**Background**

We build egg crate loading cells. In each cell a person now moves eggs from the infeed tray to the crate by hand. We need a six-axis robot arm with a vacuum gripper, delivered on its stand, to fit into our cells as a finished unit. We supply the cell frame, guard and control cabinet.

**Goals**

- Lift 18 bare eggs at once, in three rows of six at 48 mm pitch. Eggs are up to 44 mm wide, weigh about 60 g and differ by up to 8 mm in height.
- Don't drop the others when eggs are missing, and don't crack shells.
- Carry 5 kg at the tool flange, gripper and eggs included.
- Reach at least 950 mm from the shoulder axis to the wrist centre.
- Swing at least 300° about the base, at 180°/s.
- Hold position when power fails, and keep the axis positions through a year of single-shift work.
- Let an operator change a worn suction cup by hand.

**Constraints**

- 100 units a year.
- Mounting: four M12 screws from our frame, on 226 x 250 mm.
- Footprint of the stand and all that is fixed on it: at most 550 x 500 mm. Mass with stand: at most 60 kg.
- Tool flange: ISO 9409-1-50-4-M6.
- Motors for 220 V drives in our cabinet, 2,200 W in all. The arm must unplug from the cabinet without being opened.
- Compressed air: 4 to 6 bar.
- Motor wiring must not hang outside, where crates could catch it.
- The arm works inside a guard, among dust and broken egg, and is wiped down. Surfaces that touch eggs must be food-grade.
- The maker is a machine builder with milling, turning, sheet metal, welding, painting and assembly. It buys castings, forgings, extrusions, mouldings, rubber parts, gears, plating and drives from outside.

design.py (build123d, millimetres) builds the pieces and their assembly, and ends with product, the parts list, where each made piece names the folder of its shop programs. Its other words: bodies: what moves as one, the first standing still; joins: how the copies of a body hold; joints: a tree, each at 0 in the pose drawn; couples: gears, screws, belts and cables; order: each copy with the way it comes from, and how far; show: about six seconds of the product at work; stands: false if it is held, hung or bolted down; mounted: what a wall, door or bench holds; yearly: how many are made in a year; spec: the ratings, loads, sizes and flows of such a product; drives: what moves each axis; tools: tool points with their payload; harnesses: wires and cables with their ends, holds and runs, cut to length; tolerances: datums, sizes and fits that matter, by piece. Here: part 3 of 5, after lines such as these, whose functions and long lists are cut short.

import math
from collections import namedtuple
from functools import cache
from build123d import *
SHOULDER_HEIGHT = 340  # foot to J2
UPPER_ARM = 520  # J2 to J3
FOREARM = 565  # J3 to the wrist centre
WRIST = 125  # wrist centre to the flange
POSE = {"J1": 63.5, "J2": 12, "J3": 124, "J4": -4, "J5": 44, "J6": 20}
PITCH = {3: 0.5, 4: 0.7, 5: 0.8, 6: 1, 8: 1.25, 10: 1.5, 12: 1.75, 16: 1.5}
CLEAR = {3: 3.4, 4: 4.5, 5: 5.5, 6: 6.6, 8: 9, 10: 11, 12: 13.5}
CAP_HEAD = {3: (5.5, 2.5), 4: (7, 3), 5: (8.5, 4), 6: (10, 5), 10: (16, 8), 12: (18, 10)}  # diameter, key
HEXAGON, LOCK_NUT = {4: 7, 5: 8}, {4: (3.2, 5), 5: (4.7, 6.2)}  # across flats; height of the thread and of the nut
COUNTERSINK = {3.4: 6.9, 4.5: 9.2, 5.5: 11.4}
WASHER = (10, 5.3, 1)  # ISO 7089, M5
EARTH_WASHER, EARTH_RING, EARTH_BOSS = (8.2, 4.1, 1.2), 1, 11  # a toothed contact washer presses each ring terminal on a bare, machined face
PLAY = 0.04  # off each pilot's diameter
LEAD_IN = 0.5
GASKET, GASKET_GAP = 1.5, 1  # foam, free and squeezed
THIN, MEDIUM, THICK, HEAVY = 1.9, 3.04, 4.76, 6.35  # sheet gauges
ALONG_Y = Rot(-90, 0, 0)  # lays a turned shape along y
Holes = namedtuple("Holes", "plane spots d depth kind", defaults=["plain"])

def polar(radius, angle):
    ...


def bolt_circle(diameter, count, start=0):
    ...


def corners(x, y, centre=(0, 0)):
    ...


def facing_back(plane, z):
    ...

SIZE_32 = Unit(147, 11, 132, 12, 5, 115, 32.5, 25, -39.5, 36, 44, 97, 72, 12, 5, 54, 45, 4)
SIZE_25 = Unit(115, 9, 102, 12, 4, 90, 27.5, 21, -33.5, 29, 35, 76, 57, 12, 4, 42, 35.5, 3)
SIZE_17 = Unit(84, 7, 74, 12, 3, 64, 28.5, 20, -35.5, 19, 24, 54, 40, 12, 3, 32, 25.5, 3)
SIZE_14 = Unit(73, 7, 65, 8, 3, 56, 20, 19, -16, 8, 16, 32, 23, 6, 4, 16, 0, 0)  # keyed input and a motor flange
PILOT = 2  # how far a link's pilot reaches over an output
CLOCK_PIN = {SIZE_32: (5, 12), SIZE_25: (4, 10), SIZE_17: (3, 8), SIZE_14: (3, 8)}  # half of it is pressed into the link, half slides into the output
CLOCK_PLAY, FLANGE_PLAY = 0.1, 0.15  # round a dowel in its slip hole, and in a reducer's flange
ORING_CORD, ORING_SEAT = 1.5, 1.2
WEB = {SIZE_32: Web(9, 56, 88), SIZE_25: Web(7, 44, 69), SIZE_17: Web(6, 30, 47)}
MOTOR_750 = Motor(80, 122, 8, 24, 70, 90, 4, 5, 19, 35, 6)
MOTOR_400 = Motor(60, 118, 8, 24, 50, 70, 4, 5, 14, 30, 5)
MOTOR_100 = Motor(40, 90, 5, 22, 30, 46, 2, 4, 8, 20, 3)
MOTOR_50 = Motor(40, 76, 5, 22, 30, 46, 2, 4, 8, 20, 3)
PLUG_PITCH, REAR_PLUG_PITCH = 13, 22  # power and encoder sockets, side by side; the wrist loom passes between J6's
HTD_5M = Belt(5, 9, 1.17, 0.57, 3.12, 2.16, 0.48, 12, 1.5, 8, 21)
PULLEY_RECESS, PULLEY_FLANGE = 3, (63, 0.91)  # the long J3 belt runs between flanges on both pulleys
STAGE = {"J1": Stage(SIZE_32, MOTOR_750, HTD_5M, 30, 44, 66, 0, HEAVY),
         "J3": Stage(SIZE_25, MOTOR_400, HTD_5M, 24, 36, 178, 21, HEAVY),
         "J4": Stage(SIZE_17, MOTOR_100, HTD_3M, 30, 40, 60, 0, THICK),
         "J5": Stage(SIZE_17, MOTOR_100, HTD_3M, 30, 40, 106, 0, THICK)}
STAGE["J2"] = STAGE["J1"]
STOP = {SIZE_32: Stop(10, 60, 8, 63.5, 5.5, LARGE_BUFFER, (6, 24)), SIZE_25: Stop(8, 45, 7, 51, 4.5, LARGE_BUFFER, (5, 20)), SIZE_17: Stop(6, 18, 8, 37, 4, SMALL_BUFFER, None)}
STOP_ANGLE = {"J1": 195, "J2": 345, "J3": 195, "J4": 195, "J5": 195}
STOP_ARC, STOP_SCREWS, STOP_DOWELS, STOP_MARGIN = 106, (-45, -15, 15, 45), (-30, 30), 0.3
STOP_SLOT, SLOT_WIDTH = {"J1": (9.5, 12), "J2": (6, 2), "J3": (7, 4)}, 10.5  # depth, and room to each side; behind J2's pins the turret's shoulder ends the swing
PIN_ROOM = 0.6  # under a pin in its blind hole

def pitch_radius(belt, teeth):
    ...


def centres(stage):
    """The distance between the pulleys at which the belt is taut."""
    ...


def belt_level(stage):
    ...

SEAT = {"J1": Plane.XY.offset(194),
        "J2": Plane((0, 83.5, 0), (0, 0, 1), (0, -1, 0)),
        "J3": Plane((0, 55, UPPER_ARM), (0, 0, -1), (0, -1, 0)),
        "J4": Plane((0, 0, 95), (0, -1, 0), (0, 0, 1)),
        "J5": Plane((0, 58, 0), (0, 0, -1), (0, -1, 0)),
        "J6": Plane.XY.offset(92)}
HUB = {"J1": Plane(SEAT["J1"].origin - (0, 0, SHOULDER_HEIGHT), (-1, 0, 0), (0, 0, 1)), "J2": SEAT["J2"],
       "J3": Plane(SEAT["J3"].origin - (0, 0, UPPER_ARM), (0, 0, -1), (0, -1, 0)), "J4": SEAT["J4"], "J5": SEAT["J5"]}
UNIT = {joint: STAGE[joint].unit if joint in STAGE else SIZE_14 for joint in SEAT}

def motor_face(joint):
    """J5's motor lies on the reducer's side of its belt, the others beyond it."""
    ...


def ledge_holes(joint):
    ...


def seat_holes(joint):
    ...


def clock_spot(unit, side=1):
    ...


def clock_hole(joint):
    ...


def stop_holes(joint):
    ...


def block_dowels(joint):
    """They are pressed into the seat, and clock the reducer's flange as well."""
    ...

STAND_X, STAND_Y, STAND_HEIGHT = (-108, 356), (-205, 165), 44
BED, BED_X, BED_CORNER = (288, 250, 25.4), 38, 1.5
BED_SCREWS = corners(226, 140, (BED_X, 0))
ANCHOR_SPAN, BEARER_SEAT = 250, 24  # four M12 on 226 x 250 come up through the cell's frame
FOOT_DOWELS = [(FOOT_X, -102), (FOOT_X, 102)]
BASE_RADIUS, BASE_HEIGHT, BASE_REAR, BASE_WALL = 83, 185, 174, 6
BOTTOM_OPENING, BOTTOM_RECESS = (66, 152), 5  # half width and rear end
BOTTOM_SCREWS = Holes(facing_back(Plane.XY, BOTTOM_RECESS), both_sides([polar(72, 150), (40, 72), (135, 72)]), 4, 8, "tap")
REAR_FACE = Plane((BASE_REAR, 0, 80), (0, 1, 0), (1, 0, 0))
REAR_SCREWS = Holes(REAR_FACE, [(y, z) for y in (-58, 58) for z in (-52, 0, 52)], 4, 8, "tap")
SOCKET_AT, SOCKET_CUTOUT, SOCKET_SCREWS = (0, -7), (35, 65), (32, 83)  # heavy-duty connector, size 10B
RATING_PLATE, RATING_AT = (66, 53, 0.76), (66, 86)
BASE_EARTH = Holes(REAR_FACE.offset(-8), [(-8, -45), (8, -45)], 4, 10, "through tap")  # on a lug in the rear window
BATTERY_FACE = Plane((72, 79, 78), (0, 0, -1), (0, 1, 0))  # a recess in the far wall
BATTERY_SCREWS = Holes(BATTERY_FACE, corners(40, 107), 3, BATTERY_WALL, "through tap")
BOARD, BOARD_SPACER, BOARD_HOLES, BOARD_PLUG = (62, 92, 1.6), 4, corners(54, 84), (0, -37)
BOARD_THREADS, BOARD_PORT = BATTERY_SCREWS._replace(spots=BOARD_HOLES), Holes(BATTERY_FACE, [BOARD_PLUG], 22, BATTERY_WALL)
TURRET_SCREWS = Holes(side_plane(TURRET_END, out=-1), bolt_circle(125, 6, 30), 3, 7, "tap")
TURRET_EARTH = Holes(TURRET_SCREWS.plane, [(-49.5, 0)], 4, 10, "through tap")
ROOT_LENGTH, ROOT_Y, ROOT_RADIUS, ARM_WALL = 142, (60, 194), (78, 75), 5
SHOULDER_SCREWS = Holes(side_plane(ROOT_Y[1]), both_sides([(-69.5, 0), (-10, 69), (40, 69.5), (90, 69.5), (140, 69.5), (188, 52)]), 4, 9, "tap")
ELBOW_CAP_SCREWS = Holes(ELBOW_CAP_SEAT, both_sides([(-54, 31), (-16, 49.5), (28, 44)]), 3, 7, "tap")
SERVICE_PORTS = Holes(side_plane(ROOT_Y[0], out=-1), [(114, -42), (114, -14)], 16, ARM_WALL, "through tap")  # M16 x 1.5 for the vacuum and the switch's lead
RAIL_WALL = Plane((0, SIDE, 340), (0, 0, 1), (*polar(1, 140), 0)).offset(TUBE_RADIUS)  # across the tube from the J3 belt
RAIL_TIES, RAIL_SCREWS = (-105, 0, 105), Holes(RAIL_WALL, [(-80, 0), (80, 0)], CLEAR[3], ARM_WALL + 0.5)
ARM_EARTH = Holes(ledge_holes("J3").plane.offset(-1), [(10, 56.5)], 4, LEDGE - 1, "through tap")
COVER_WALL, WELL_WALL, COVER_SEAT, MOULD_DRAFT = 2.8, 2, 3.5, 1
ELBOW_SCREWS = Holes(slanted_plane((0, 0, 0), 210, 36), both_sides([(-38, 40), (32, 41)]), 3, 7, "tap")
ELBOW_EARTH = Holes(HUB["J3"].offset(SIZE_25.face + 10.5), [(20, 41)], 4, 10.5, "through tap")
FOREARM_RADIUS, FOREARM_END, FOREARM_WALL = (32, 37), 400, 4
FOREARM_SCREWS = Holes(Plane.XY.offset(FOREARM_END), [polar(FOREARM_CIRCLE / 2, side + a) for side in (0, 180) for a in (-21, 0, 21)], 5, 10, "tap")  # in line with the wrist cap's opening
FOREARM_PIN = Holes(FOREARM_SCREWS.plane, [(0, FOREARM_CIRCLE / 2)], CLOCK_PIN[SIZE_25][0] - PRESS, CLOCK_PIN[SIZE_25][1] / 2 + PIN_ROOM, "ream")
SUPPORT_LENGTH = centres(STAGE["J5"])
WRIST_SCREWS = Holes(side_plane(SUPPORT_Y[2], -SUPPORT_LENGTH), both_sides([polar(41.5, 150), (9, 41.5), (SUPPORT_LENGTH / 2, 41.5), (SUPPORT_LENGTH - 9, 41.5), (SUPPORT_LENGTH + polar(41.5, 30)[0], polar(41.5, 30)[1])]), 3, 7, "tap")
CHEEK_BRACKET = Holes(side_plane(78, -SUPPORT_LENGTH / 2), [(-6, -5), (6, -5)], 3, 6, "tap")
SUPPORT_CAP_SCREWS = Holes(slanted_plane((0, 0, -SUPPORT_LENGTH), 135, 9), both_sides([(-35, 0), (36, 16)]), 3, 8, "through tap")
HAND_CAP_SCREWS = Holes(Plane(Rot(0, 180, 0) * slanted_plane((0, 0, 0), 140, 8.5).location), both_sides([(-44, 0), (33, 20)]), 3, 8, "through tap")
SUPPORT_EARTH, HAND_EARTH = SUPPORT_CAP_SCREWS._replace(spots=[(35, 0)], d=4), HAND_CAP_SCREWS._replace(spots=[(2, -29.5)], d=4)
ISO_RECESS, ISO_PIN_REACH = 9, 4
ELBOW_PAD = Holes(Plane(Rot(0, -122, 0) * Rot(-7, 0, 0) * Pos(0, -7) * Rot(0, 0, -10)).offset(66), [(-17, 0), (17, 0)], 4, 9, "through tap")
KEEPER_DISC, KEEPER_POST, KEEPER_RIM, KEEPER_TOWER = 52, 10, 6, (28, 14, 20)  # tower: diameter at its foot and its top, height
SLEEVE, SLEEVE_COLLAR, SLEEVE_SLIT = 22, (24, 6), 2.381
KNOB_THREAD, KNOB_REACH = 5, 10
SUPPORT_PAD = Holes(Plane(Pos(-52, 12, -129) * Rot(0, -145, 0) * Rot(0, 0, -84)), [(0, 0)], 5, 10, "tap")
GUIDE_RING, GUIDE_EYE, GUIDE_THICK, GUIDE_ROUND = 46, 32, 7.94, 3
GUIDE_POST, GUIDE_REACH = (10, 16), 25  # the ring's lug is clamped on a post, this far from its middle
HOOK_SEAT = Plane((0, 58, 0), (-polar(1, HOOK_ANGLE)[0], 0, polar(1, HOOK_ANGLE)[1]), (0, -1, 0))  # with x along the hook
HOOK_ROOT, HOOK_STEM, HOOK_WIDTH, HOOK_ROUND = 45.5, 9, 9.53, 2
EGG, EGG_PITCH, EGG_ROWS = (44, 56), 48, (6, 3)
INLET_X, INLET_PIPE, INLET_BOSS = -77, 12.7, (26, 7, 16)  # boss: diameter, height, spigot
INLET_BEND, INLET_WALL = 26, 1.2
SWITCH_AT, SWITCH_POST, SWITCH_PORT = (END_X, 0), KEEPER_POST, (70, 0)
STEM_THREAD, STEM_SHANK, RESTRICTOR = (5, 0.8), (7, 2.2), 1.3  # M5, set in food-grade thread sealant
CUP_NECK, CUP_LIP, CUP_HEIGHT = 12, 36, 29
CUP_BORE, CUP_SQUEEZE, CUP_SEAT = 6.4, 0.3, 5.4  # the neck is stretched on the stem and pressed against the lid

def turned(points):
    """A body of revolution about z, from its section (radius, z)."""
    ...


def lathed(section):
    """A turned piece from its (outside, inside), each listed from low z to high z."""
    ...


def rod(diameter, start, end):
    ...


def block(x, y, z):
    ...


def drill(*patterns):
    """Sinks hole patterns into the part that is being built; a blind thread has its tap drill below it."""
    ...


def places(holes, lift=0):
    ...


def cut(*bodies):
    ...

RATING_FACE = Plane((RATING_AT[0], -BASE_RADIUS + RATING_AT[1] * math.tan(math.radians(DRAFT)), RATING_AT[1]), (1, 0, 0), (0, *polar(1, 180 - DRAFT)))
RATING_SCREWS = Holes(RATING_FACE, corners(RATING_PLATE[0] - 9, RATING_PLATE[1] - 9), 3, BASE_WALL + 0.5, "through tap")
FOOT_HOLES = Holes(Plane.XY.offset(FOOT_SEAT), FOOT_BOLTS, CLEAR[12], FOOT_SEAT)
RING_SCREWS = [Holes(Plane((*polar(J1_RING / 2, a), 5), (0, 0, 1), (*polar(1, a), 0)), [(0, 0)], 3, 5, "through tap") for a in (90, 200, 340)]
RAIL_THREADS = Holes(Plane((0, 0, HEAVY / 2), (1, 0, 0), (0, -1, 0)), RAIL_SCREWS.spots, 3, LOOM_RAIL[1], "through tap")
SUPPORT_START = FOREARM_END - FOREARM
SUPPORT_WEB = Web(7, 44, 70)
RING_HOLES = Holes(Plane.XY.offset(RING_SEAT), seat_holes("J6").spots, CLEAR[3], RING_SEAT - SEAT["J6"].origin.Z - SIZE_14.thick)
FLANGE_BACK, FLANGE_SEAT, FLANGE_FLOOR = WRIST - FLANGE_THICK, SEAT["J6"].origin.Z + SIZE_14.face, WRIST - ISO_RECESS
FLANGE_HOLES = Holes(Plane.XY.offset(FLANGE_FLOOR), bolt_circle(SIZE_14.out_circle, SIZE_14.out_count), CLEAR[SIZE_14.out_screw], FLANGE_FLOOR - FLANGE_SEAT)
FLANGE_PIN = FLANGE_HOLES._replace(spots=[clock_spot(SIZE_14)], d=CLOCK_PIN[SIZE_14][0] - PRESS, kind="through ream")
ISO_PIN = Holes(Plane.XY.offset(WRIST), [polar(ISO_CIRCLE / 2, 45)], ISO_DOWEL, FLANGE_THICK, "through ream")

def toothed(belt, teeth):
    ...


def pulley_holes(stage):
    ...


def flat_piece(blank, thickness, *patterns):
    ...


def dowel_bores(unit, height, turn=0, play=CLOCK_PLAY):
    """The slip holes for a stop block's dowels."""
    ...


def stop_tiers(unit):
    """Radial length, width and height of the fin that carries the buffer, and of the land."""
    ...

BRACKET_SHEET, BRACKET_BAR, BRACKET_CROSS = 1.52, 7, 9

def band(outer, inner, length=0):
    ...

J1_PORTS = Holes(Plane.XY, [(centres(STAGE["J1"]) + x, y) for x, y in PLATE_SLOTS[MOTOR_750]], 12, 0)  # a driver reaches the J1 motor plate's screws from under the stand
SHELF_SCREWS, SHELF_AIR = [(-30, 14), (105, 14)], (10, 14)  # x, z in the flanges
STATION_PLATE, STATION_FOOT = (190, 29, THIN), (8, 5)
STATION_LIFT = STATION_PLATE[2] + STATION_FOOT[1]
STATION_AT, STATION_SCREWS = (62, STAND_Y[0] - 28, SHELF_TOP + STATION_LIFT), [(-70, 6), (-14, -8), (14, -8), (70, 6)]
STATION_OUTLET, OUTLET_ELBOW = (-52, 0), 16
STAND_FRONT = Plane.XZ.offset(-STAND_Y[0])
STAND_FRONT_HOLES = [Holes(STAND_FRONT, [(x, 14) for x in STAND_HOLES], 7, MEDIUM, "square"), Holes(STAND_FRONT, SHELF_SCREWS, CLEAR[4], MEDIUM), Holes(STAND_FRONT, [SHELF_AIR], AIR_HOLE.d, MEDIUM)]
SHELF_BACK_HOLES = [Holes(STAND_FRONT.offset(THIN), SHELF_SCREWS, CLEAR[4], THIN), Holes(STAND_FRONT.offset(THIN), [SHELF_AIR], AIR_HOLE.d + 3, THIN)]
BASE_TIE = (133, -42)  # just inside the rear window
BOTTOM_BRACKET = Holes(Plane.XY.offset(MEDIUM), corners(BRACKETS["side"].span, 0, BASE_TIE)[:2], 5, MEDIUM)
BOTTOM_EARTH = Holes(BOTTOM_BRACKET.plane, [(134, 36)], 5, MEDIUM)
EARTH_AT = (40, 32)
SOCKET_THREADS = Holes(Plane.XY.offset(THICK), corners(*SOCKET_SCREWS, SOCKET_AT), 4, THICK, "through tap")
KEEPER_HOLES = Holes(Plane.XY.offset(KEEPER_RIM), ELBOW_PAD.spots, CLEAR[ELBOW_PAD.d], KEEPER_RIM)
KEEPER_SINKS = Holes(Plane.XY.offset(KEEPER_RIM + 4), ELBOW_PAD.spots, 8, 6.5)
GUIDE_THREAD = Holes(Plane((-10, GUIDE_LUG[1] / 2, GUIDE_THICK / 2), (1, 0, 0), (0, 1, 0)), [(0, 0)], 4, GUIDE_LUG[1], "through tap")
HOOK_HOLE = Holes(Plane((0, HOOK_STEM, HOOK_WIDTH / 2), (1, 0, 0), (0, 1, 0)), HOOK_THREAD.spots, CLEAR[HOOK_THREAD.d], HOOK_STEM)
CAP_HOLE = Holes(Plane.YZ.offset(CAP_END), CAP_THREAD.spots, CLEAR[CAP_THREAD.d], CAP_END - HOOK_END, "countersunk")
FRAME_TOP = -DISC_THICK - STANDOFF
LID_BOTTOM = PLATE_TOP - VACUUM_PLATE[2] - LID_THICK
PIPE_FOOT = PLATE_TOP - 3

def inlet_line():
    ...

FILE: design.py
def make_inlet_pipe():
    with BuildPart() as pipe:
        sweep(band(INLET_PIPE / 2, INLET_PIPE / 2 - INLET_WALL), inlet_line())
    return pipe.part


# The stem's shoulder bears on z = 0; its barb holds the cup, and its fine bore keeps the vacuum when an egg is missing.
STEM_END, STEM_TIP, STEM_RELIEF, STEM_BORE, STEM_SLOT = 5.6, -3.7, (3.9, 1.3), (2, 5.3), (1.6, 1)
STEM_BARB = [(3.1, STEM_TIP), (3.9, -STEM_SHANK[1] - 0.3), (3.9, -STEM_SHANK[1]), (STEM_SHANK[0] / 2, -STEM_SHANK[1])]
STEM_SECTION = ([*STEM_BARB, (STEM_SHANK[0] / 2, 0), (STEM_RELIEF[0] / 2, 0), (STEM_RELIEF[0] / 2, STEM_RELIEF[1]),
                 (STEM_THREAD[0] / 2, STEM_RELIEF[1]), (STEM_THREAD[0] / 2, STEM_END - 0.7), (STEM_RELIEF[0] / 2, STEM_END)],
                [(RESTRICTOR / 2, STEM_TIP), (RESTRICTOR / 2, STEM_END - STEM_BORE[1] - 0.13), (STEM_BORE[0] / 2, STEM_END - STEM_BORE[1]), (STEM_BORE[0] / 2, STEM_END)])


def make_cup_stem():
    with BuildPart() as stem:
        add(lathed(STEM_SECTION))
        with Locations((0, 0, STEM_TIP)):  # for a screwdriver
            Box(10, STEM_SLOT[0], 2 * STEM_SLOT[1], mode=Mode.SUBTRACT)
    return stem.part


# The cup hangs from z = 0: a neck whose floor covers the stem, three bellows folds that close by 11 mm, and a thin lip.
CUP_FOLDS = [(12, -10.5), (8.5, -13.5), (15, -16.8), (11.5, -19.6), (18, -22.5), (15.8, -24.8)]  # crests and waists in turn
CUP_WALL, FOLD_RADII = 1.6, (1.2, 0.4)  # the wall is measured along the radius
CUP_OUTSIDE = [(CUP_NECK / 2 - 0.5, 0), (CUP_NECK / 2, 1 - CUP_SEAT), *[(r + CUP_WALL / 2, z, FOLD_RADII[k % 2]) for k, (r, z) in enumerate(CUP_FOLDS)], (CUP_LIP / 2, -CUP_HEIGHT)]
CUP_SOCKET = [(CUP_BORE / 2, 0), *[(r, z - CUP_SQUEEZE) for r, z in ((CUP_BORE / 2, -STEM_SHANK[1]), (4, -STEM_SHANK[1]), (3.8, STEM_TIP), (1.5, STEM_TIP))]]
CUP_INSIDE = [(1.7, -CUP_SEAT), (CUP_NECK / 2 - 0.4, -CUP_SEAT), *[(r - CUP_WALL / 2, z, FOLD_RADII[1 - k % 2]) for k, (r, z) in enumerate(CUP_FOLDS)], (CUP_LIP / 2 - 0.8, -CUP_HEIGHT)]


def make_suction_cup():
    with BuildPart() as cup:
        add(turned([*CUP_OUTSIDE, *reversed(CUP_SOCKET + CUP_INSIDE)]))
    return cup.part

# ================================================================ bought parts
def unit_housing(joint):
    unit = UNIT[joint]
    r, top = (unit.body - PLAY) / 2, unit.face - PILOT - 1
    with BuildPart() as case:
        add(turned([(unit.shaft / 2 + 0.45, -unit.depth), (r - 0.8, -unit.depth), (r, 0.8 - unit.depth), (r, 0), (unit.flange / 2 - 0.5, 0), (unit.flange / 2, 0.5), (unit.flange / 2, unit.thick - 0.5), (unit.flange / 2 - 0.5, unit.thick),
                    (r, unit.thick), (r, top - 0.8), (r - 0.8, top), (unit.output / 2 + 0.45, top), (unit.output / 2 + 0.45, 2), (unit.shaft / 2 + 0.45, 2)]))
        drill(Holes(Plane.XY.offset(unit.thick), bolt_circle(unit.circle, unit.count), unit.screw + 0.5, unit.thick))
        if unit == SIZE_14:
            drill(J6_MOTOR_THREADS, Holes(J6_MOTOR_THREADS.plane, [(0, 0)], MOTOR_50.pilot, 3))
        else:
            drill(*dowel_bores(unit, unit.thick, STOP_ANGLE[joint], FLANGE_PLAY))
    return case.part


J6_MOTOR_THREADS = Holes(facing_back(Plane.XY, -SIZE_14.depth), bolt_circle(MOTOR_50.circle, 2, 45), MOTOR_50.screw, 9)


def output_threads(unit):
    return Holes(Plane.XY.offset(unit.face), bolt_circle(unit.out_circle, unit.out_count), unit.out_screw, 2.5 * unit.out_screw)


def input_threads(unit):
    return Holes(facing_back(Plane.XY, unit.tail), bolt_circle(unit.hub_circle, 6), unit.hub_screw, -unit.depth - 0.4 - unit.tail)


def unit_output(unit):
    r, bore = (unit.output - PLAY) / 2, unit.shaft / 2 + 0.45
    with BuildPart() as disc:
        add(turned([(bore, 2.3), (r, 2.3), (r, unit.face - LEAD_IN), (r - LEAD_IN, unit.face), (bore, unit.face)]))
        drill(output_threads(unit), Holes(Plane.XY.offset(unit.face), [clock_spot(unit)], CLOCK_PIN[unit][0] + CLOCK_PLAY, CLOCK_PIN[unit][1] / 2 + PIN_ROOM))
    return disc.part


def keyed_bore(motor, start, end):
    return rod(motor.shaft, start, end), block((0, motor.shaft / 2 + 0.4 * motor.key + 0.1), (-motor.key / 2, motor.key / 2), (start, end))


def unit_input(unit):
    with BuildPart() as shaft:
        add(rod(unit.shaft, unit.tail, unit.face - 0.5))
        if unit == SIZE_14:
            cut(*keyed_bore(MOTOR_50, unit.tail, 1))
        else:
            add(rod(unit.hub - PLAY, unit.tail, -unit.depth - 0.4))
            chamfer(shaft.edges().sort_by(Axis.Z)[0], LEAD_IN)
            cut(rod(unit.bore, unit.tail, unit.face))
            drill(input_threads(unit))
    return shaft.part


def sockets(motor):
    """The mouths of the power and the encoder socket; J6's look to the rear."""
    if motor == MOTOR_50:
        return [Plane((0, y, -motor.length), (1, 0, 0), (0, 0, -1)) for y in (REAR_PLUG_PITCH / 2, -REAR_PLUG_PITCH / 2)]
    return [Plane((motor.square / 2, y, motor.cap / 2 - motor.length), (0, 1, 0), (1, 0, 0)) for y in (PLUG_PITCH / 2, -PLUG_PITCH / 2)]


def servo_stator(motor):
    half, back = motor.square / 2, motor.cap - motor.length
    with BuildPart() as stator:
        with BuildSketch():
            RectangleRounded(motor.square, motor.square, 4.5)
        extrude(amount=back)
        with BuildSketch(Plane.XY.offset(-motor.flange)):  # the corners are fluted for the screws
            with PolarLocations(motor.circle / 2 + 10, 4, 45):
                SlotCenterToCenter(20, CAP_HEAD[motor.screw][0] + 2)
        extrude(amount=back, mode=Mode.SUBTRACT)
        add(turned([(0, -motor.length), (half - 3.5, -motor.length, 1), (half - 3, back), (0, back)]))  # encoder
        add(rod(motor.pilot - PLAY, 0, 2.5))
        if motor != MOTOR_50:
            add(block((0, half), (-12.7, 12.7), (4 - motor.length, back - 4)))
        cut(rod(motor.shaft + 0.1, -20, 3), *[mouth * block((-5.2, 5.2), (-3.7, 3.7), (-6.5, 1)) for mouth in sockets(motor)])
        drill(Holes(Plane.XY, bolt_circle(motor.circle, 4, 45), CLEAR[motor.screw], motor.flange))
    return stator.part


def servo_shaft(motor):
    with BuildPart() as shaft:
        add(rod(motor.shaft, -19.5, motor.reach))
        chamfer(shaft.edges().sort_by(Axis.Z)[-1], LEAD_IN)
        add(block((0, motor.shaft / 2 + 0.4 * motor.key), (-motor.key / 2, motor.key / 2), (4.5, motor.reach - 2)))
    return shaft.part


def motor_pulley_hub(stage):
    """Hub radius, set screw, and the height of the belt's middle over the hub's end."""
    belt = stage.belt
    return round(pitch_radius(belt, stage.small) - 4), 5 if belt == HTD_5M else 3, belt.hub + belt.flange + belt.width / 2 + 1


def motor_pulley(stage):
    belt, (hub, screw, middle) = stage.belt, motor_pulley_hub(stage)
    pitch, low, high = pitch_radius(belt, stage.small), belt.hub + belt.flange, belt.hub + belt.flange + belt.width + 2
    with BuildPart() as pulley:
        extrude(Pos(0, 0, low) * toothed(belt, stage.small), high - low, dir=(0, 0, 1))
        add([rod(2 * hub, 0, belt.hub), rod(2 * pitch + 3.2, belt.hub, low), rod(2 * pitch + 3.2, high, high + belt.flange)])
        cut(*keyed_bore(stage.motor, 0, 40), Plane.YZ.offset(0) * Pos(0, belt.hub / 2) * rod(screw, 0, hub + 1))
    return pulley.part


def belt_path(stage):
    """Both pitch radii, the slope of the runs and their length."""
    large, small = pitch_radius(stage.belt, stage.large), pitch_radius(stage.belt, stage.small)
    slope = math.asin((large - small) / centres(stage))
    return large, small, slope, centres(stage) * math.cos(slope)


def timing_belt(stage):
    belt, apart = stage.belt, centres(stage)
    large, small, slope, run = belt_path(stage)
    sin, cos, wrap = math.sin(slope), math.cos(slope), small * (math.pi - 2 * slope)

    def point(s, h):  # s along the pitch line from the top of the large pulley, h outside it
        if s <= run:
            return (large + h) * sin + s * cos, (large + h) * cos - s * sin
        if s <= run + wrap:
            x, y = polar(small + h, 90 - math.degrees(slope + (s - run) / small))
            return apart + x, y
        if s <= 2 * run + wrap:
            x, y = point(max(2 * run + wrap - s, 0), h)
            return x, -y
        return polar(large + h, math.degrees(slope - (s - 2 * run - wrap) / large) - 90)

    half = [(0.46 * belt.groove, 0), (0.4 * belt.groove, 0.55 * belt.depth), (0.16 * belt.groove, 0.9 * belt.depth)]  # the round tooth as facets
    tooth = [(-u, h) for u, h in half] + half[::-1]
    ends = [point(s, belt.back) for s in (0, run, run + wrap, 2 * run + wrap)]
    with BuildPart() as loop:
        with BuildLine() as back:
            Line(ends[0], ends[1])
            ThreePointArc(ends[1], (apart + small + belt.back, 0), ends[2])
            Line(ends[2], ends[3])
            ThreePointArc(ends[3], (-large - belt.back, 0), ends[0])
        teeth = Wire.make_polygon([point(((k + 0.5) * belt.pitch + u), -belt.land - h) for k in range(stage.teeth) for u, h in tooth])
        extrude(Pos(0, 0, -belt.width / 2) * Face(back.wire(), [teeth]), belt.width, dir=(0, 0, 1), clean=False)
    return loop.part


def socket_screw(head, d, length, key, top):
    """A head from its section, on a shank that points down, with the hexagon for the key."""
    with BuildPart() as screw:
        add(turned([(0, -length), (0.4 * d, -length), (d / 2, 0.12 * d - length), *head, (0, top)]))
        with BuildSketch(Plane.XY.offset(top)):
            RegularPolygon(key / 2, 6, major_radius=False)
        extrude(amount=-0.45 * d, mode=Mode.SUBTRACT)
    return screw.part


def cap_screw(d, length):
    head, key = CAP_HEAD[d]
    return socket_screw([(d / 2, 0), (head / 2, 0), (head / 2, 0.9 * d), (head / 2 - 0.1 * d, d)], d, length, key, d)


def button_screw(d, length):
    return socket_screw([(d / 2, 0), (0.95 * d, 0), (0.95 * d, 0.1 * d), (0.72 * d, 0.38 * d), (0.42 * d, 0.55 * d)], d, length, (d + 1) / 2, 0.55 * d)


def countersunk_screw(d, length):
    return socket_screw([(d / 2, -0.62 * d), (1.12 * d, 0)], d, length, (d + 1) / 2, 0)


def hexagon(d, height):
    with BuildPart() as head:
        with BuildSketch():
            RegularPolygon(HEXAGON[d] / 2, 6, major_radius=False)
        extrude(amount=height)
    return head.part


def lock_nut(d):
    body, height = LOCK_NUT[d]
    with BuildPart() as nut:
        add([hexagon(d, body), turned([(0, body), (0.47 * HEXAGON[d], body), (0.4 * HEXAGON[d], height), (0, height)])])
        cut(rod(d, 0, height))
    return nut.part


def set_screw(d, length):
    return socket_screw([(d / 2, 0)], d, length, d / 2, 0)


def make_diamond_pin():
    """Relieved toward the round dowel, so that it only clocks the foot."""
    with BuildPart() as pin:
        add([dowel(7.9, 20), dowel(8, 9)])
        with BuildSketch(Plane.XY.offset(9)):
            Circle(5)
            Polygon((5.5, 0), (0, 3.2), (-5.5, 0), (0, -3.2), mode=Mode.SUBTRACT)
        extrude(amount=11, mode=Mode.SUBTRACT)
    return pin.part


def dowel(d, length):
    with BuildPart() as pin:
        add(rod(d, 0, length))
        chamfer(pin.edges().filter_by(GeomType.CIRCLE), 0.4)
    return pin.part


def spacer(outer, bore, length):
    return flat_piece(band(outer / 2, bore / 2), length)


def o_ring(bore):
    with BuildPart() as ring:
        Torus((bore + ORING_CORD) / 2, ORING_CORD / 2)
    return ring.part


HOOD, HOOD_SEAT, GLANDS, GLAND = (43, 73, 50), 20, [-13, 13], (22, 17)
SOCKET_BACK = -8


def make_rear_socket():
    """The bulkhead housing with its inserts and two levers."""
    with BuildPart() as socket:
        with BuildSketch():
            RectangleRounded(HOOD[0], SOCKET_SCREWS[1] + 10, 4)
        extrude(amount=4)
        with BuildSketch():
            RectangleRounded(*HOOD[:2], 5)
        extrude(amount=HOOD_SEAT)
        add(block((-17, 17), (-31, 31), (SOCKET_BACK, HOOD_SEAT + 10)))
        for side in (-1, 1):
            add([block((-10, 10), sorted((side * 36, side * 48)), (8, 14)), Pos(0, side * 45) * rod(15, 9, 52)])
        drill(Holes(Plane.XY.offset(4), corners(*SOCKET_SCREWS), CLEAR[4], 4))
    return socket.part


def make_hood():
    with BuildPart() as hood:
        with BuildSketch():
            RectangleRounded(*HOOD[:2], 5)
        extrude(amount=HOOD[2])
        fillet(hood.edges().group_by(Axis.Z)[-1], 3)
        cut(block((-17.1, 17.1), (-31.1, 31.1), (0, 11)))
    return hood.part


def make_gland():
    with BuildPart() as gland:
        with BuildSketch():
            RegularPolygon(GLAND[0] / 2, 6, major_radius=False)
        extrude(amount=5)
        add(turned([(0, 5), (GLAND[0] / 2, 5), (GLAND[0] / 2, GLAND[1], 2), (0, GLAND[1])]))
    return gland.part


RAIL, EJECTOR, EJECTOR_X, VALVE_BOX = (122, 20, 18), (23, 24, 52), 72.5, (42, 34, 88)
VALVE_SOCKET = Plane((-41, 9, EJECTOR[2] - 8), (1, 0, 0), (0, 1, 0))  # the solenoid's M8 socket looks toward the base


def make_station_rail():
    with BuildPart() as rail:
        Box(*RAIL, align=(Align.CENTER, Align.CENTER, Align.MIN))
        cut(block((-70, 70), (-11, -8), (6, 12)))
        add(Plane.XZ.offset(8) * Pos(-33, 9) * button_screw(4, 4))  # blanking screw
        Box(*STATION_PLATE, align=(Align.CENTER, Align.CENTER, Align.MAX))
        with Locations(*STATION_SCREWS):
            add(rod(STATION_FOOT[0], -STATION_LIFT, 0))
        add(Pos(STATION_OUTLET) * rod(OUTLET_ELBOW, SHELF_AIR[1] - STATION_AT[2] - OUTLET_ELBOW / 2, 0))  # push-in elbow under the shelf
        drill(STATION_THREADS)
    return rail.part


STATION_THREADS = Holes(facing_back(Plane.XY, -STATION_LIFT), [(x, -y) for x, y in STATION_SCREWS], 4, STATION_LIFT)


def make_ejector():
    with BuildPart() as ejector:
        with BuildSketch():
            RectangleRounded(*EJECTOR[:2], 3)
        extrude(amount=EJECTOR[2])
    return ejector.part


def make_silencer():
    return dowel(12, 69)


def make_valve_box():
    with BuildPart() as box:
        Box(*VALVE_BOX, align=(Align.CENTER, Align.CENTER, Align.MIN))
        fillet(box.edges().filter_by(lambda e: e.center().Z > 1), 3)
        cut(block((-30, 30), (-RAIL[1] / 2, RAIL[1] / 2), (0, RAIL[2])))
        add(Plane((-VALVE_BOX[0] / 2, 0, VALVE_BOX[2] - 8), z_dir=(-1, 0, 0)) * turned([(0, -1), (3, -1), (3, 14), (5, 14), (5, 24), (0, 24)]))  # vacuum limiter
    return box.part


def make_solenoid():
    with BuildPart() as coil:
        add(block((EJECTOR[0] / 2 - EJECTOR_X, -VALVE_BOX[0] / 2), (-9, 9), (EJECTOR[2] - 16, EJECTOR[2])))
        fillet(coil.edges().filter_by(Axis.X), 2)
        add(VALVE_SOCKET * rod(PANEL_ENDS[1][0], -1, PANEL_ENDS[1][1]))
        cut(VALVE_SOCKET * rod(8, 4, PANEL_ENDS[1][1]))
    return coil.part


SWITCH_BODY = ((-6, 43), (-7, 7), (0, 10))


def make_vacuum_switch():
    with BuildPart() as switch:
        add(block(*SWITCH_BODY))
        chamfer(switch.edges().filter_by(Axis.X), 1.5)
        cut(rod(CLEAR[4], *SWITCH_BODY[2]))
    return switch.part


def make_push_in_fitting():
    with BuildPart() as fitting:
        with BuildSketch():
            RegularPolygon(4, 6, major_radius=False)
        extrude(amount=6)
        add([rod(5, -4, 0), rod(8, 6, 15)])
        cut(rod(2, -4, 15), rod(4, 4, 15))
    return fitting.part


def bulkhead(inside, outside, bore):
    """An M16 body with its hexagon on z = 0; inside and outside are (diameter, length) of its two ends."""
    with BuildPart() as body:
        with BuildSketch():
            RegularPolygon(9.5, 6, major_radius=False)
        extrude(amount=4)
        add([rod(SERVICE_PORTS.d, -8, 0), rod(inside[0], -inside[1], 0), rod(outside[0], 0, outside[1])])
        cut(rod(*bore, outside[1]))
    return body.part


UNION_ENDS, PANEL_ENDS = [(14, 16), (18.5, 14)], [(9, 10), (10, 11)]
UNION_BORE = 7


CUFF = (19, 12, 14)


def make_hose_cuff():
    r = CUFF[0] / 2
    return turned([(INLET_PIPE / 2, -CUFF[1]), (r, -CUFF[1], 1), (r, 0, 1), (r - 2, 0), (r - 2, 3), (r, 3, 1), (r, CUFF[2], 1), (3.5, CUFF[2]), (3.5, 0), (INLET_PIPE / 2, 0)])


def grommet(bore, hole, sheet):
    r = hole / 2
    return turned([(bore / 2, -1.5), (r + 2, -1.5), (r + 2, 0), (r, 0), (r, sheet), (r + 0.6, sheet), (r - 0.5, sheet + 2), (bore / 2, sheet + 2)])


def blind_grommet():
    return grommet(0, J1_PORTS.d, MEDIUM)


def make_thumb_screw():
    with BuildPart() as screw:
        add(turned([(0, -KNOB_REACH), (KNOB_THREAD / 2, -KNOB_REACH, 0.5), (KNOB_THREAD / 2, 0), (4, 0), (4, 2), (7, 2, 0.5), (7, 7, 1.5), (0, 7)]))
    return screw.part


EGG_TIP = 32


def make_egg():
    with BuildPart() as egg:
        with BuildSketch(Plane.XZ):
            with BuildLine():
                EllipticalCenterArc((0, 0), EGG[0] / 2, EGG_TIP, 0, arc_size=90)
                EllipticalCenterArc((0, 0), EGG[0] / 2, EGG[1] - EGG_TIP, 270, arc_size=90)
                Line((0, EGG_TIP), (0, EGG_TIP - EGG[1]))
            make_face()
        revolve(axis=Axis.Z)
    return egg.part


BASE = Pos(0, 0, STAND_HEIGHT + BED[2])
TURRET = BASE * Pos(0, 0, SHOULDER_HEIGHT) * Rot(0, 0, 180 + POSE["J1"])
ARM = TURRET * Rot(0, POSE["J2"], 0)
ELBOW = ARM * Pos(0, 0, UPPER_ARM) * Rot(0, POSE["J3"], 0)
FORE = ELBOW * Rot(0, 0, POSE["J4"])
SUPPORT = FORE * Pos(0, 0, FOREARM)
HAND = SUPPORT * Rot(0, POSE["J5"], 0)
MOUNT = HAND * Rot(0, 0, POSE["J6"])
TOOL = MOUNT * Pos(0, 0, WRIST) * Rot(180, 0, 0)  # z up again, from the flange's face
# Each joint: the link that holds its reducer, then the link on the output.
LINKS = {"J1": (("base", BASE), ("turret", TURRET)), "J2": (("upper arm", ARM), ("turret", TURRET)), "J3": (("upper arm", ARM), ("elbow", ELBOW)),
         "J4": (("elbow", ELBOW), ("forearm", FORE)), "J5": (("forearm", SUPPORT), ("wrist", HAND)), "J6": (("wrist", HAND), ("tool", MOUNT))}
WORLD = Location()
UP, DOWN = (0, 0, 1), (0, 0, -1)

# ================================================================ where each copy goes, in the order of assembly
PLACES, BODIES, JOINS, COUPLES, SHAFTS, DRIVEN, EARTHS = {}, {"base": []}, [], [], [], {}, {}


def point(frame, *xyz):
    return [round(v, 4) for v in (frame * Pos(*xyz)).position]


def way(frame, xyz):
    return [round(v, 6) for v in (frame * Pos(*xyz)).position - frame.position]


def put(piece, body, *locations):
    known = PLACES.setdefault(piece, [])
    names = [f"{piece}-{len(known) + k + 1}" for k in range(len(locations))]
    known.extend(locations)
    BODIES.setdefault(body, []).extend(names)
    return names


def fit(names, frame, *moves):
    """A step of the order: the moves, in that frame, that take the copies from their place to the outside."""
    if len(moves) > 1:
        return {"put": names, "path": [way(frame, move) for move in moves]}
    return {"put": names, **({"from": way(frame, Vector(moves[0]).normalized()), "travel": Vector(moves[0]).length} if moves else {})}


def drop(piece, body, locations, travel):
    return fit(put(piece, body, *locations), locations[0], (0, 0, travel))


def screws(kind, length, body, frame, holes, lift=0, locked=True):
    size = holes.d if holes.d in PITCH else max(d for d in CLEAR if d < holes.d)
    return drop(f"{kind} screw M{size}x{length}" + ", thread lock" * locked, body, [frame * at for at in places(holes, lift)], length + 1)


def led_in(step, frame, *through):
    """The same step for copies that go in one by one through an opening, by way of these points."""
    steps = []
    for name in step["put"]:
        piece, _, number = name.rpartition("-")
        start = PLACES[piece][int(number) - 1].position
        points = [start, start + Vector(step["from"]) * step["travel"], *[Vector(point(frame, *p)) for p in through]]
        steps.append({"put": [name], "path": [[round(v, 4) for v in b - a] for a, b in zip(points, points[1:])]})
    return steps


def only(holes, numbers, keep=True):
    return holes._replace(spots=[spot for k, spot in enumerate(holes.spots) if (k in numbers) == keep])


def last(piece):
    return f"{piece}-{len(PLACES[piece])}"


def joined(step, other, how):
    JOINS.extend([name, other, how] for name in step["put"])
    return step


SUNK = {d: COUNTERSINK[CLEAR[d]] / 2 - 1.12 * d for d in (3, 4, 5)}  # a countersunk head lies this far under the face
SIZE_NAME = {SIZE_32: "32", SIZE_25: "25", SIZE_17: "17", SIZE_14: "14"}
REDUCER = {"J1": "J1 reducer", "J2": "J2 reducer", "J3": "J3 reducer", "J4": "Wrist reducer", "J5": "Wrist reducer", "J6": "J6 reducer"}
SERVO = {MOTOR_750: "Servo 750 W", MOTOR_400: "Servo 400 W", MOTOR_100: "Servo 100 W", MOTOR_50: "Servo 50 W"}
RATIO = {"J1": 100, "J2": 120, "J3": 100, "J4": 100, "J5": 100, "J6": 100}
MOTOR_TURN = {"J1": 0, "J2": 180, "J3": 180, "J4": 90, "J5": 180}  # where the sockets look
SCREW_LENGTHS = {SIZE_32: (20, 25, 20, 14), SIZE_25: (16, 20, 16, 35), SIZE_17: (14, 16, 12, 12)}  # flange, stop block, output, pulley
# The ways by which the screws of the closed hubs come in. An angle head reaches J1's through the turret's cap. A straight driver reaches J2's and J3's
# through the far caps, J4's on an extension down the forearm, and those of J5 and the neck through the wrist caps.
WAY_OUT = {"J1": [(0, 0, -21), (0, -130, -21)], "J2": [(0, 0, 20), (0, -130, 20)], "J4": [(0, 0, 200), (0, 0, FOREARM_END + 30)]}
MOTOR_AT = {joint: LINKS[joint][0][1] * motor_face(joint).location * Rot(0, 0, turn) for joint, turn in MOTOR_TURN.items()}
MOTOR_AT["J6"] = HAND * SEAT["J6"].offset(-SIZE_14.depth).location * Rot(0, 0, 90)


def shaft_joint(name, on, at):
    SHAFTS.append({"name": name, "type": "hinge", "on": on, "moves": name, "at": point(at, 0, 0, 0), "axis": way(at, UP)})


def reducer(joint, output, shaft):
    (body, frame), (driven, _) = LINKS[joint]
    seat = frame * SEAT[joint].location
    names = put(f"{REDUCER[joint]} housing", body, seat) + put(f"{REDUCER[joint]} output", driven, output) + put(f"{REDUCER[joint]} input", f"{joint} input", shaft)
    shaft_joint(f"{joint} input", body, seat)
    COUPLES.append({"follows": f"{joint} input", "drive": joint, "ratio": RATIO[joint] * (1 if joint in ("J3", "J5") else -1), "between": [names[2], names[1]], "unit": True})
    return {"put": names}


def fit_reducer(joint):
    """The unit gets its pulley on the bench, goes in over its O-ring, and is screwed down with its stop block."""
    stage, ((body, frame), (_, driven)) = STAGE[joint], LINKS[joint]
    unit, size, seat = stage.unit, SIZE_NAME[stage.unit], frame * SEAT[joint].location
    large, _, slope, _ = belt_path(stage)
    shaft = seat * Rot(0, 0, 90 - math.degrees(slope) + 180 / stage.large)
    pulley, lengths = shaft * Pos(0, 0, unit.tail), SCREW_LENGTHS[unit]
    bench = [reducer(joint, driven * HUB[joint].location, shaft), drop(f"Pulley {size}", f"{joint} input", [pulley], -10)]
    if stage.neck:
        bench.append(drop("Pulley flange", f"{joint} input", [pulley * pulley_holes(stage).plane.location], 10))
    bench.append(screws("Cap", lengths[3], f"{joint} input", pulley, pulley_holes(stage), PULLEY_FLANGE[1] if stage.neck else 0))
    stop, at = STOP[unit], seat * Rot(0, 0, STOP_ANGLE[joint]) * Pos(0, 0, unit.thick)
    under = [(STOP_ANGLE[joint] + a) % 360 * unit.count // 360 for a in STOP_SCREWS]
    dowels = [pressed_dowels(*stop.dowel, body, frame, block_dowels(joint), last(body.capitalize()))] if stop.dowel else []
    return [*dowels, drop(f"O-ring {unit.body}", body, [seat * Pos(0, 0, -ORING_SEAT / 2)], 30), *group(f"{joint} reducer", bench, seat, (0, 0, 90)),
            screws("Cap", lengths[0], body, frame, only(seat_holes(joint), under, False), unit.thick),
            drop(f"Stop block {size}", body, [at], 30), screws("Countersunk", lengths[1], body, frame, only(seat_holes(joint), under), unit.thick + stop.wing - SUNK[unit.screw]),
            drop(f"{stop.buffer.name} buffer", body, [at * Pos(stop.radius, 0, stop_tiers(unit)[1][2])], 10)]


def fit_bracket(name, body, frame, holes, lift, toward):
    """A cable bracket over two holes, with its upright on the side of that point."""
    (x0, y0), (x1, y1) = holes.spots
    x, y = (x0 + x1) / 2, (y0 + y1) / 2
    at = frame * holes.plane.location * Pos(x, y, lift) * Rot(0, 0, math.degrees(math.atan2(toward[1] - y, toward[0] - x)))
    return drop(f"{name.capitalize()} cable bracket", body, [at], 10)


def fit_motor(joint, *moves, bracket=()):
    """Motor, plate and pulley go together on the bench; the plate is pulled along its slots by a spring balance to tighten the belt."""
    stage, (body, frame) = STAGE[joint], LINKS[joint][0]
    motor, face, rotor = stage.motor, frame * motor_face(joint).location, f"{joint} rotor"
    (_, small, slope, run), (_, screw, middle) = belt_path(stage), motor_pulley_hub(stage)
    tooth = 90 - math.degrees(slope + (stage.belt.pitch / 2 - run) / small)
    shaft = face * Rot(0, 0, (-tooth if joint == "J5" else tooth) % (360 / stage.small))
    pulley = shaft * Pos(0, 0, stage.belt.motor_gap - middle)
    DRIVEN[joint] = put(f"{SERVO[motor]} stator", body, MOTOR_AT[joint]) + put(f"{SERVO[motor]} rotor", rotor, shaft)
    flange = Holes(facing_back(Plane.XY, -motor.flange), bolt_circle(motor.circle, motor.count, -45), motor.screw, 0)
    bench = [{"put": DRIVEN[joint]}, drop(f"Motor plate {motor.square}", body, [face], 40), {**screws("Cap", 14 if motor.screw == 5 else 10, body, face, flange), "travel": motor.length + 10},
             drop(f"Motor pulley {motor.shaft}", rotor, [pulley], 40),
             drop(f"Set screw M{screw}x5, thread lock", rotor, [pulley * Pos(motor.shaft / 2 + 0.4 * motor.key + 5, 0, stage.belt.hub / 2) * Rot(0, 90, 0)], 12)]
    belt = put(f"Belt {stage.teeth * stage.belt.pitch}", body, frame * SEAT[joint].location * Pos(0, 0, belt_level(stage)))
    shaft_joint(rotor, body, frame * SEAT[joint].location * Pos(centres(stage), 0, 0))
    COUPLES.append({"follows": rotor, "drive": f"{joint} input", "between": [last(f"Motor pulley {motor.shaft}"), BODIES[f"{joint} input"][1]], "belt": belt[0]})
    holes = ledge_holes(joint)
    under, bare = only(holes, bracket), only(holes, bracket, False)
    fixing = [drop("Washer M5", body, [frame * at for at in places(bare, stage.plate)], 10), screws("Cap", 16, body, frame, bare, stage.plate + WASHER[2])]
    steps = [{"group": f"{joint} motor", "steps": bench}, fit([f"@{joint} motor"], face, *moves), {"put": belt, "in_place": "threaded"},  # the endless belt is slipped over both pulleys while slack
             *fixing]
    if bracket:
        steps += [fit_bracket("side", body, frame, under, stage.plate, (0, 2 * under.spots[0][1])), screws("Cap", 16, body, frame, under, stage.plate + BRACKET_SHEET)]
    return steps


def dress_hub(joint, link):
    """The cable tube, the clocking pin and the stop pins go into the link that sits on an output."""
    unit, (body, frame) = UNIT[joint], LINKS[joint][1]
    stop = STOP[unit]
    return [joined(drop(f"Cable tube {SIZE_NAME[unit]}", body, [frame * HUB[joint].offset(unit.face).location], -50), link, "press"), pressed_dowels(*CLOCK_PIN[unit], body, frame, clock_hole(joint), link),
            joined(drop(f"Stop pin {stop.pin}", body, [frame * at for at in places(stop_holes(joint), stop.reach - stop.length)], stop.length + 32), link, "glue" if joint in STOP_SLOT else "press")]


def pressed_dowels(d, length, body, frame, holes, link):
    return joined(drop(f"Dowel {d}x{length}", body, [frame * at for at in places(holes, PIN_ROOM - holes.depth if holes.kind == "ream" else -length / 2)], 35), link, "press")


def screw_hub(joint, **brackets):
    """The output's screws; each cable bracket that is named lies under a pair of them."""
    unit, (body, frame) = UNIT[joint], LINKS[joint][1]
    holes = Holes(HUB[joint].offset(unit.face + WEB[unit].thick), output_threads(unit).spots, unit.out_screw, 0)
    steps = [screws("Cap", SCREW_LENGTHS[unit][2], body, frame, only(holes, sum(brackets.values(), []), False))]
    for bracket, pair in brackets.items():
        steps += [fit_bracket(bracket, body, frame, only(holes, pair), 0, (0, 0)), {**screws("Cap", SCREW_LENGTHS[unit][2], body, frame, only(holes, pair), BRACKET_SHEET), "travel": 130}]
    return [one for step in steps for one in led_in(step, frame, *WAY_OUT[joint])] if joint in WAY_OUT else [{**step, "travel": 130} for step in steps]


def fit_cover(cover, gasket, body, frame, holes, length=10):
    at = frame * holes.plane.location
    moves = [(0, 0, 11), (-70, 0, 70)] if holes is SUPPORT_CAP_SCREWS else [(0, 0, 90)]
    return [fit(put(gasket, body, at * Pos(0, 0, (GASKET_GAP - GASKET) / 2)), at, *moves), fit(put(cover, body, at * Pos(0, 0, GASKET_GAP)), at, *moves),
            {**screws("Cap", length, body, frame, holes, GASKET_GAP + COVER_SEAT, locked=False), "travel": 25 if len(moves) > 1 else 90}]  # thread lock would crack PC-ABS


def group(name, steps, frame, *moves):
    return [{"group": name, "steps": steps}, fit([f"@{name}"], frame, *moves)]


STATION = Pos(STATION_AT)
REAR = BASE * REAR_FACE.offset(GASKET_GAP).location
SOCKET = REAR * Pos(*SOCKET_AT, THICK)
BOARD_PLACE = BASE * BATTERY_FACE.offset(BOARD_SPACER).location
BOTTOM = BASE * Pos(0, 0, BOTTOM_RECESS - MEDIUM)
UNION, PANEL = [ARM * at for at in places(SERVICE_PORTS)]
RAIL_PLACE = ARM * RAIL_WALL.offset(-ARM_WALL - 0.1).location * RAIL_THREADS.plane.location.inverse()
KEEPER = ELBOW * ELBOW_PAD.plane.offset(THIN).location
SWITCH = TOOL * Pos(*SWITCH_AT, FRAME_TOP + SWITCH_POST)
PIPE = TOOL * Pos(INLET_X, 0, PIPE_FOOT)
PIPE_END = PIPE * Plane(inlet_line() @ 1, (0, 1, 0), inlet_line() % 1).location
CUP_TOP = LID_BOTTOM + CUP_SQUEEZE
EGG_DROP = 48.5  # the egg's widest ring hangs this far under the cup's top


def earth_screw(name, body, at):
    EARTHS[name] = at
    return [drop("Earth washer", body, [at * Pos(0, 0, EARTH_RING)], 100), drop("Earth screw", body, [at * Pos(0, 0, EARTH_RING + EARTH_WASHER[2])], 100)]


def stand_steps():
    under, behind = facing_back(Plane.XY, BEARER_SEAT), facing_back(STAND_FRONT, -MEDIUM)
    station = (put("Vacuum manifold", "base", STATION) + put("Ejector", "base", *[STATION * Pos(side * EJECTOR_X, 0, 0) for side in (-1, 1)])
               + put("Silencer", "base", *[STATION * Pos(side * EJECTOR_X, 0, EJECTOR[2]) for side in (-1, 1)]) + put("Filter box", "base", STATION) + put("Solenoid valve", "base", STATION))
    shelf = [{"put": put("Shelf", "base", WORLD)},
             fit(station, WORLD, (0, 0, 40)), screws("Button", 8, "base", STATION, STATION_THREADS, THIN)]
    return [{"put": put("Stand top", "base", WORLD)}, joined(drop("Grommet", "base", places(STAND_FRONT_HOLES[-1], -MEDIUM), -10), "Stand top-1", "snap"),
            drop("Bearer", "base", [Pos(x, 0) for x, _ in BED_SCREWS[:2]], -50), drop("Bed plate", "base", [BASE], 30), {**screws("Cap", 40, "base", WORLD, Holes(under, BED_SCREWS, 10, 0)), "travel": 70},
            *[joined(drop(pin, "base", [BASE * Pos(x, y, -9)], 20), "Bed plate-1", "press") for pin, (x, y) in zip(("Dowel 8x20", "Diamond pin"), FOOT_DOWELS)],
            *group("vacuum station", shelf, WORLD, (0, -30, 0)),
            screws("Button", 12, "base", WORLD, Holes(behind, [(x, -z) for x, z in SHELF_SCREWS], 4, 0), locked=False), drop("Lock nut M4", "base", places(SHELF_BACK_HOLES[0]), 10)]


def base_steps():
    bench = [{"put": put("Base", "base", BASE)}, *fit_reducer("J1"), *fit_motor("J1", (0, 0, -170)),
             *[step for name, at in zip(("base", "plate"), places(BASE_EARTH)) for step in earth_screw(name, "base", BASE * at)],
             *group("bottom plate", [{"put": put("Bottom plate", "base", BOTTOM)}, joined(drop("Clinch stud", "base", [BOTTOM * Pos(spot) for spot in BOTTOM_BRACKET.spots], -15), "Bottom plate-1", "press"),
                                     fit_bracket("side", "base", BOTTOM, BOTTOM_BRACKET, 0, (BASE_TIE[0], -BASE_RADIUS)), drop("Lock nut M5", "base", [BOTTOM * at for at in places(BOTTOM_BRACKET, BRACKET_SHEET)], 10),
                                     joined(drop("Earth stud", "base", [BOTTOM * Pos(BOTTOM_EARTH.spots[0])], -15), "Bottom plate-1", "press"), drop("Lock nut M5", "base", [BOTTOM * at for at in places(BOTTOM_EARTH, EARTH_RING)], 10),
                                     joined(drop("Grommet", "base", [BOTTOM], -10), "Bottom plate-1", "snap"),
                                     joined(drop("Blind grommet", "base", [BOTTOM * at for at in places(J1_PORTS)], -10), "Bottom plate-1", "snap")], WORLD, (0, 0, -80)),
             screws("Countersunk", 10, "base", BASE, BOTTOM_SCREWS, MEDIUM - SUNK[4]),
             drop("J1 ring", "base", [BASE * Pos(0, 0, BASE_HEIGHT)], 40),
             *[screws("Set", 6, "base", BASE * Pos(0, 0, BASE_HEIGHT), holes) for holes in RING_SCREWS],
             drop("Rating plate", "base", [BASE * RATING_FACE.location], 20), screws("Button", 6, "base", BASE, RATING_SCREWS, RATING_PLATE[2])]
    return [*group("base", bench, WORLD, (0, 0, 200)), screws("Cap", 30, "base", BASE, FOOT_HOLES)]

def arm_steps():
    return [*group("turret", [{"put": put("Turret", "turret", TURRET)}, *dress_hub("J1", "Turret-1"), *dress_hub("J2", "Turret-1")], WORLD, (0, 0, 100)),
            *earth_screw("turret", "turret", TURRET * places(TURRET_EARTH)[0]), *screw_hub("J1", long=[5, 6]),
            *group("upper arm", [{"put": put("Upper arm", "upper arm", ARM)}, *fit_reducer("J2"), *fit_reducer("J3"),
                                 drop("Hose union", "upper arm", [UNION], 30), drop("Panel socket", "upper arm", [PANEL], 30), *earth_screw("arm", "upper arm", ARM * places(ARM_EARTH)[0]),
                                 fit(put("Loom rail", "upper arm", RAIL_PLACE), ARM, (20, -5, 0), (0, 0, 380)), screws("Button", 10, "upper arm", ARM, RAIL_SCREWS),
                                 *fit_motor("J3", (0, 0, -110), bracket=[2, 3]), *fit_motor("J2", (0, 0, -100), bracket=[0, 1])], ARM, (0, 100, 0)),
            *screw_hub("J2"),
            *group("elbow", [{"put": put("Elbow housing", "elbow", ELBOW)}, *dress_hub("J3", "Elbow housing-1")], ARM, (0, -110, 0)),
            *screw_hub("J3", axis=[2, 3], elbow=[8, 9]), *earth_screw("elbow", "elbow", ELBOW * places(ELBOW_EARTH)[0]),
            *fit_reducer("J4"), *fit_motor("J4", (0, 0, -135)),
            *group("forearm", [{"put": put("Forearm", "forearm", FORE)}, *dress_hub("J4", "Forearm-1"), pressed_dowels(*CLOCK_PIN[SIZE_25], "forearm", FORE, FOREARM_PIN, "Forearm-1")], FORE, (0, 0, 80)), *screw_hub("J4")]


def wrist_steps():
    neck = Holes(Plane.XY.offset(SUPPORT_START + SUPPORT_WEB.thick), FOREARM_SCREWS.spots, FOREARM_SCREWS.d, 0)
    seat = HAND * SEAT["J6"].location
    inside = [screws("Cap", 16, "forearm", SUPPORT, only(neck, [0, 1], False)), fit_bracket("neck", "forearm", SUPPORT, only(neck, [0, 1]), 0, (0, 0)), screws("Cap", 16, "forearm", SUPPORT, only(neck, [0, 1]), BRACKET_SHEET)]
    steps = [drop("Wrist support", "forearm", [SUPPORT], 20), {**inside[0], "travel": 130}, *led_in(inside[1], SUPPORT, (0, 0, -SUPPORT_LENGTH), (0, -70, 70 - SUPPORT_LENGTH)), {**inside[2], "travel": 130},
             *earth_screw("support", "forearm", SUPPORT * places(SUPPORT_EARTH)[0]),
             fit_bracket("wrist", "forearm", SUPPORT, CHEEK_BRACKET, 0, (0, 0)), screws("Button", 6, "forearm", SUPPORT, CHEEK_BRACKET, BRACKET_SHEET),
             *fit_reducer("J5"), *fit_motor("J5", (0, 0, 110)),
             *group("wrist", [{"put": put("Wrist housing", "wrist", HAND)}, *dress_hub("J5", "Wrist housing-1")], HAND, (0, -80, 0)),
             *screw_hub("J5", hand=[0, 1]), *earth_screw("wrist", "wrist", HAND * places(HAND_EARTH)[0])]
    DRIVEN["J6"] = put("Servo 50 W stator", "wrist", MOTOR_AT["J6"]) + put("Servo 50 W rotor", "J6 input", MOTOR_AT["J6"])
    drive = [reducer("J6", MOUNT * SEAT["J6"].location, seat * Rot(0, 0, 90)), fit(DRIVEN["J6"], HAND, (0, 0, -30)), {**screws("Cap", 12, "wrist", seat, J6_MOTOR_THREADS, MOTOR_50.flange), "travel": MOTOR_50.length + 10}]
    return [*steps, *group("J6 drive", drive, HAND, (0, 0, 110)), drop("Flange ring", "wrist", [HAND], 30), screws("Cap", 20, "wrist", HAND, RING_HOLES),
            *group("flange", [{"put": put("Tool flange", "tool", MOUNT)}, pressed_dowels(*CLOCK_PIN[SIZE_14], "tool", MOUNT, FLANGE_PIN._replace(plane=Plane.XY.offset(FLANGE_SEAT)), "Tool flange-1"),
                              joined(drop("Dowel 6x12", "tool", [MOUNT * at for at in places(ISO_PIN, ISO_PIN_REACH - 12)], 15), "Tool flange-1", "press")], MOUNT, (0, 0, 20)),  # m6 in H7, kept in by the disc's blind hole
            screws("Cap", 12, "tool", MOUNT, FLANGE_HOLES)]


def cover_steps():
    plug = put("Rear socket", "base", SOCKET) + put("Hood", "base", SOCKET * Pos(0, 0, HOOD_SEAT)) + put("Hood gland", "base", *[SOCKET * Pos(0, z, HOOD_SEAT + HOOD[2]) for z in GLANDS])
    rear = [{"put": put("Rear cover", "base", REAR)}, fit(plug, SOCKET, (0, 0, 30)), screws("Cap", 8, "base", REAR, SOCKET_THREADS, 4),
            *earth_screw("cover", "base", REAR * Pos(EARTH_AT) * Rot(180, 0, 0))]
    battery = [drop("Board spacer", "base", [BASE * at for at in places(BOARD_THREADS)], 10), drop("Battery board", "base", [BOARD_PLACE], 20),
               screws("Cap", 12, "base", BASE, BOARD_THREADS, BOARD_SPACER + BOARD[2]), *fit_cover("Battery lid", "Battery gasket", "base", BASE, BATTERY_SCREWS)]
    return [*battery, drop("Rear gasket", "base", [REAR * Pos(0, 0, -(GASKET_GAP + GASKET) / 2)], 20), drop("Shim ring", "base", [BASE * at for at in places(REAR_SCREWS)], 20),
            *group("rear cover", rear, REAR, (0, 0, 60)), screws("Button", 12, "base", BASE, REAR_SCREWS, GASKET_GAP + THICK),
            *fit_cover("Turret cap", "Turret gasket", "turret", TURRET, TURRET_SCREWS), *fit_cover("Shoulder cover", "Shoulder gasket", "upper arm", ARM, SHOULDER_SCREWS, 12),
            *fit_cover("Elbow cap", "Elbow cap gasket", "upper arm", ARM, ELBOW_CAP_SCREWS), *fit_cover("Elbow lid", "Elbow lid gasket", "elbow", ELBOW, ELBOW_SCREWS),
            *fit_cover("Wrist cover", "Wrist cover gasket", "forearm", SUPPORT, WRIST_SCREWS),
            *fit_cover("Hand cap", "Hand cap gasket", "wrist", HAND, HAND_CAP_SCREWS), *fit_cover("Wrist cap", "Wrist cap gasket", "forearm", SUPPORT, SUPPORT_CAP_SCREWS)]


GUIDE, HOOK = SUPPORT * SUPPORT_PAD.plane.offset(GUIDE_POST[1] - GUIDE_THICK).location, SUPPORT * HOOK_SEAT.location * Plane.XZ.offset(-HOOK_WIDTH / 2).location


def guide_steps():
    cap = KEEPER * Pos(0, 0, KEEPER_POST)
    return [drop("Keeper plate", "elbow", [KEEPER * Pos(0, 0, -THIN)], 10), drop("Spacer sleeve", "elbow", [KEEPER * Pos(*spot) for spot in ELBOW_PAD.spots], 10),
            fit(put("Keeper sleeve", "elbow", KEEPER * Pos(0, 0, SLEEVE / 2) * ALONG_Y * Rot(0, 0, 180)), KEEPER, (0, 0, 20)), drop("Hose keeper", "elbow", [cap], 20),
            screws("Button", 25, "elbow", cap, KEEPER_HOLES, KEEPER_SINKS.plane.origin.Z - KEEPER_SINKS.depth - KEEPER_RIM), drop("Thumb screw", "elbow", [KEEPER * Pos(0, 0, SLEEVE + KNOB_REACH)], KNOB_REACH + 1),
            drop("Guide post", "forearm", [SUPPORT * SUPPORT_PAD.plane.location], 10), screws("Button", 25, "forearm", SUPPORT, SUPPORT_PAD, GUIDE_POST[1]),
            joined(drop("Hose guide", "forearm", [GUIDE], 15), "Guide post-1", "clamp"), screws("Cap", 16, "forearm", GUIDE, GUIDE_THREAD),
            fit(put("Hose hook", "forearm", HOOK), HOOK, (0, 5, 0)), screws("Button", 16, "forearm", HOOK, HOOK_HOLE),
            fit(put("Hook cap", "forearm", HOOK), HOOK, (10, 0, 0)), screws("Countersunk", 16, "forearm", HOOK, CAP_HOLE, -SUNK[3])]
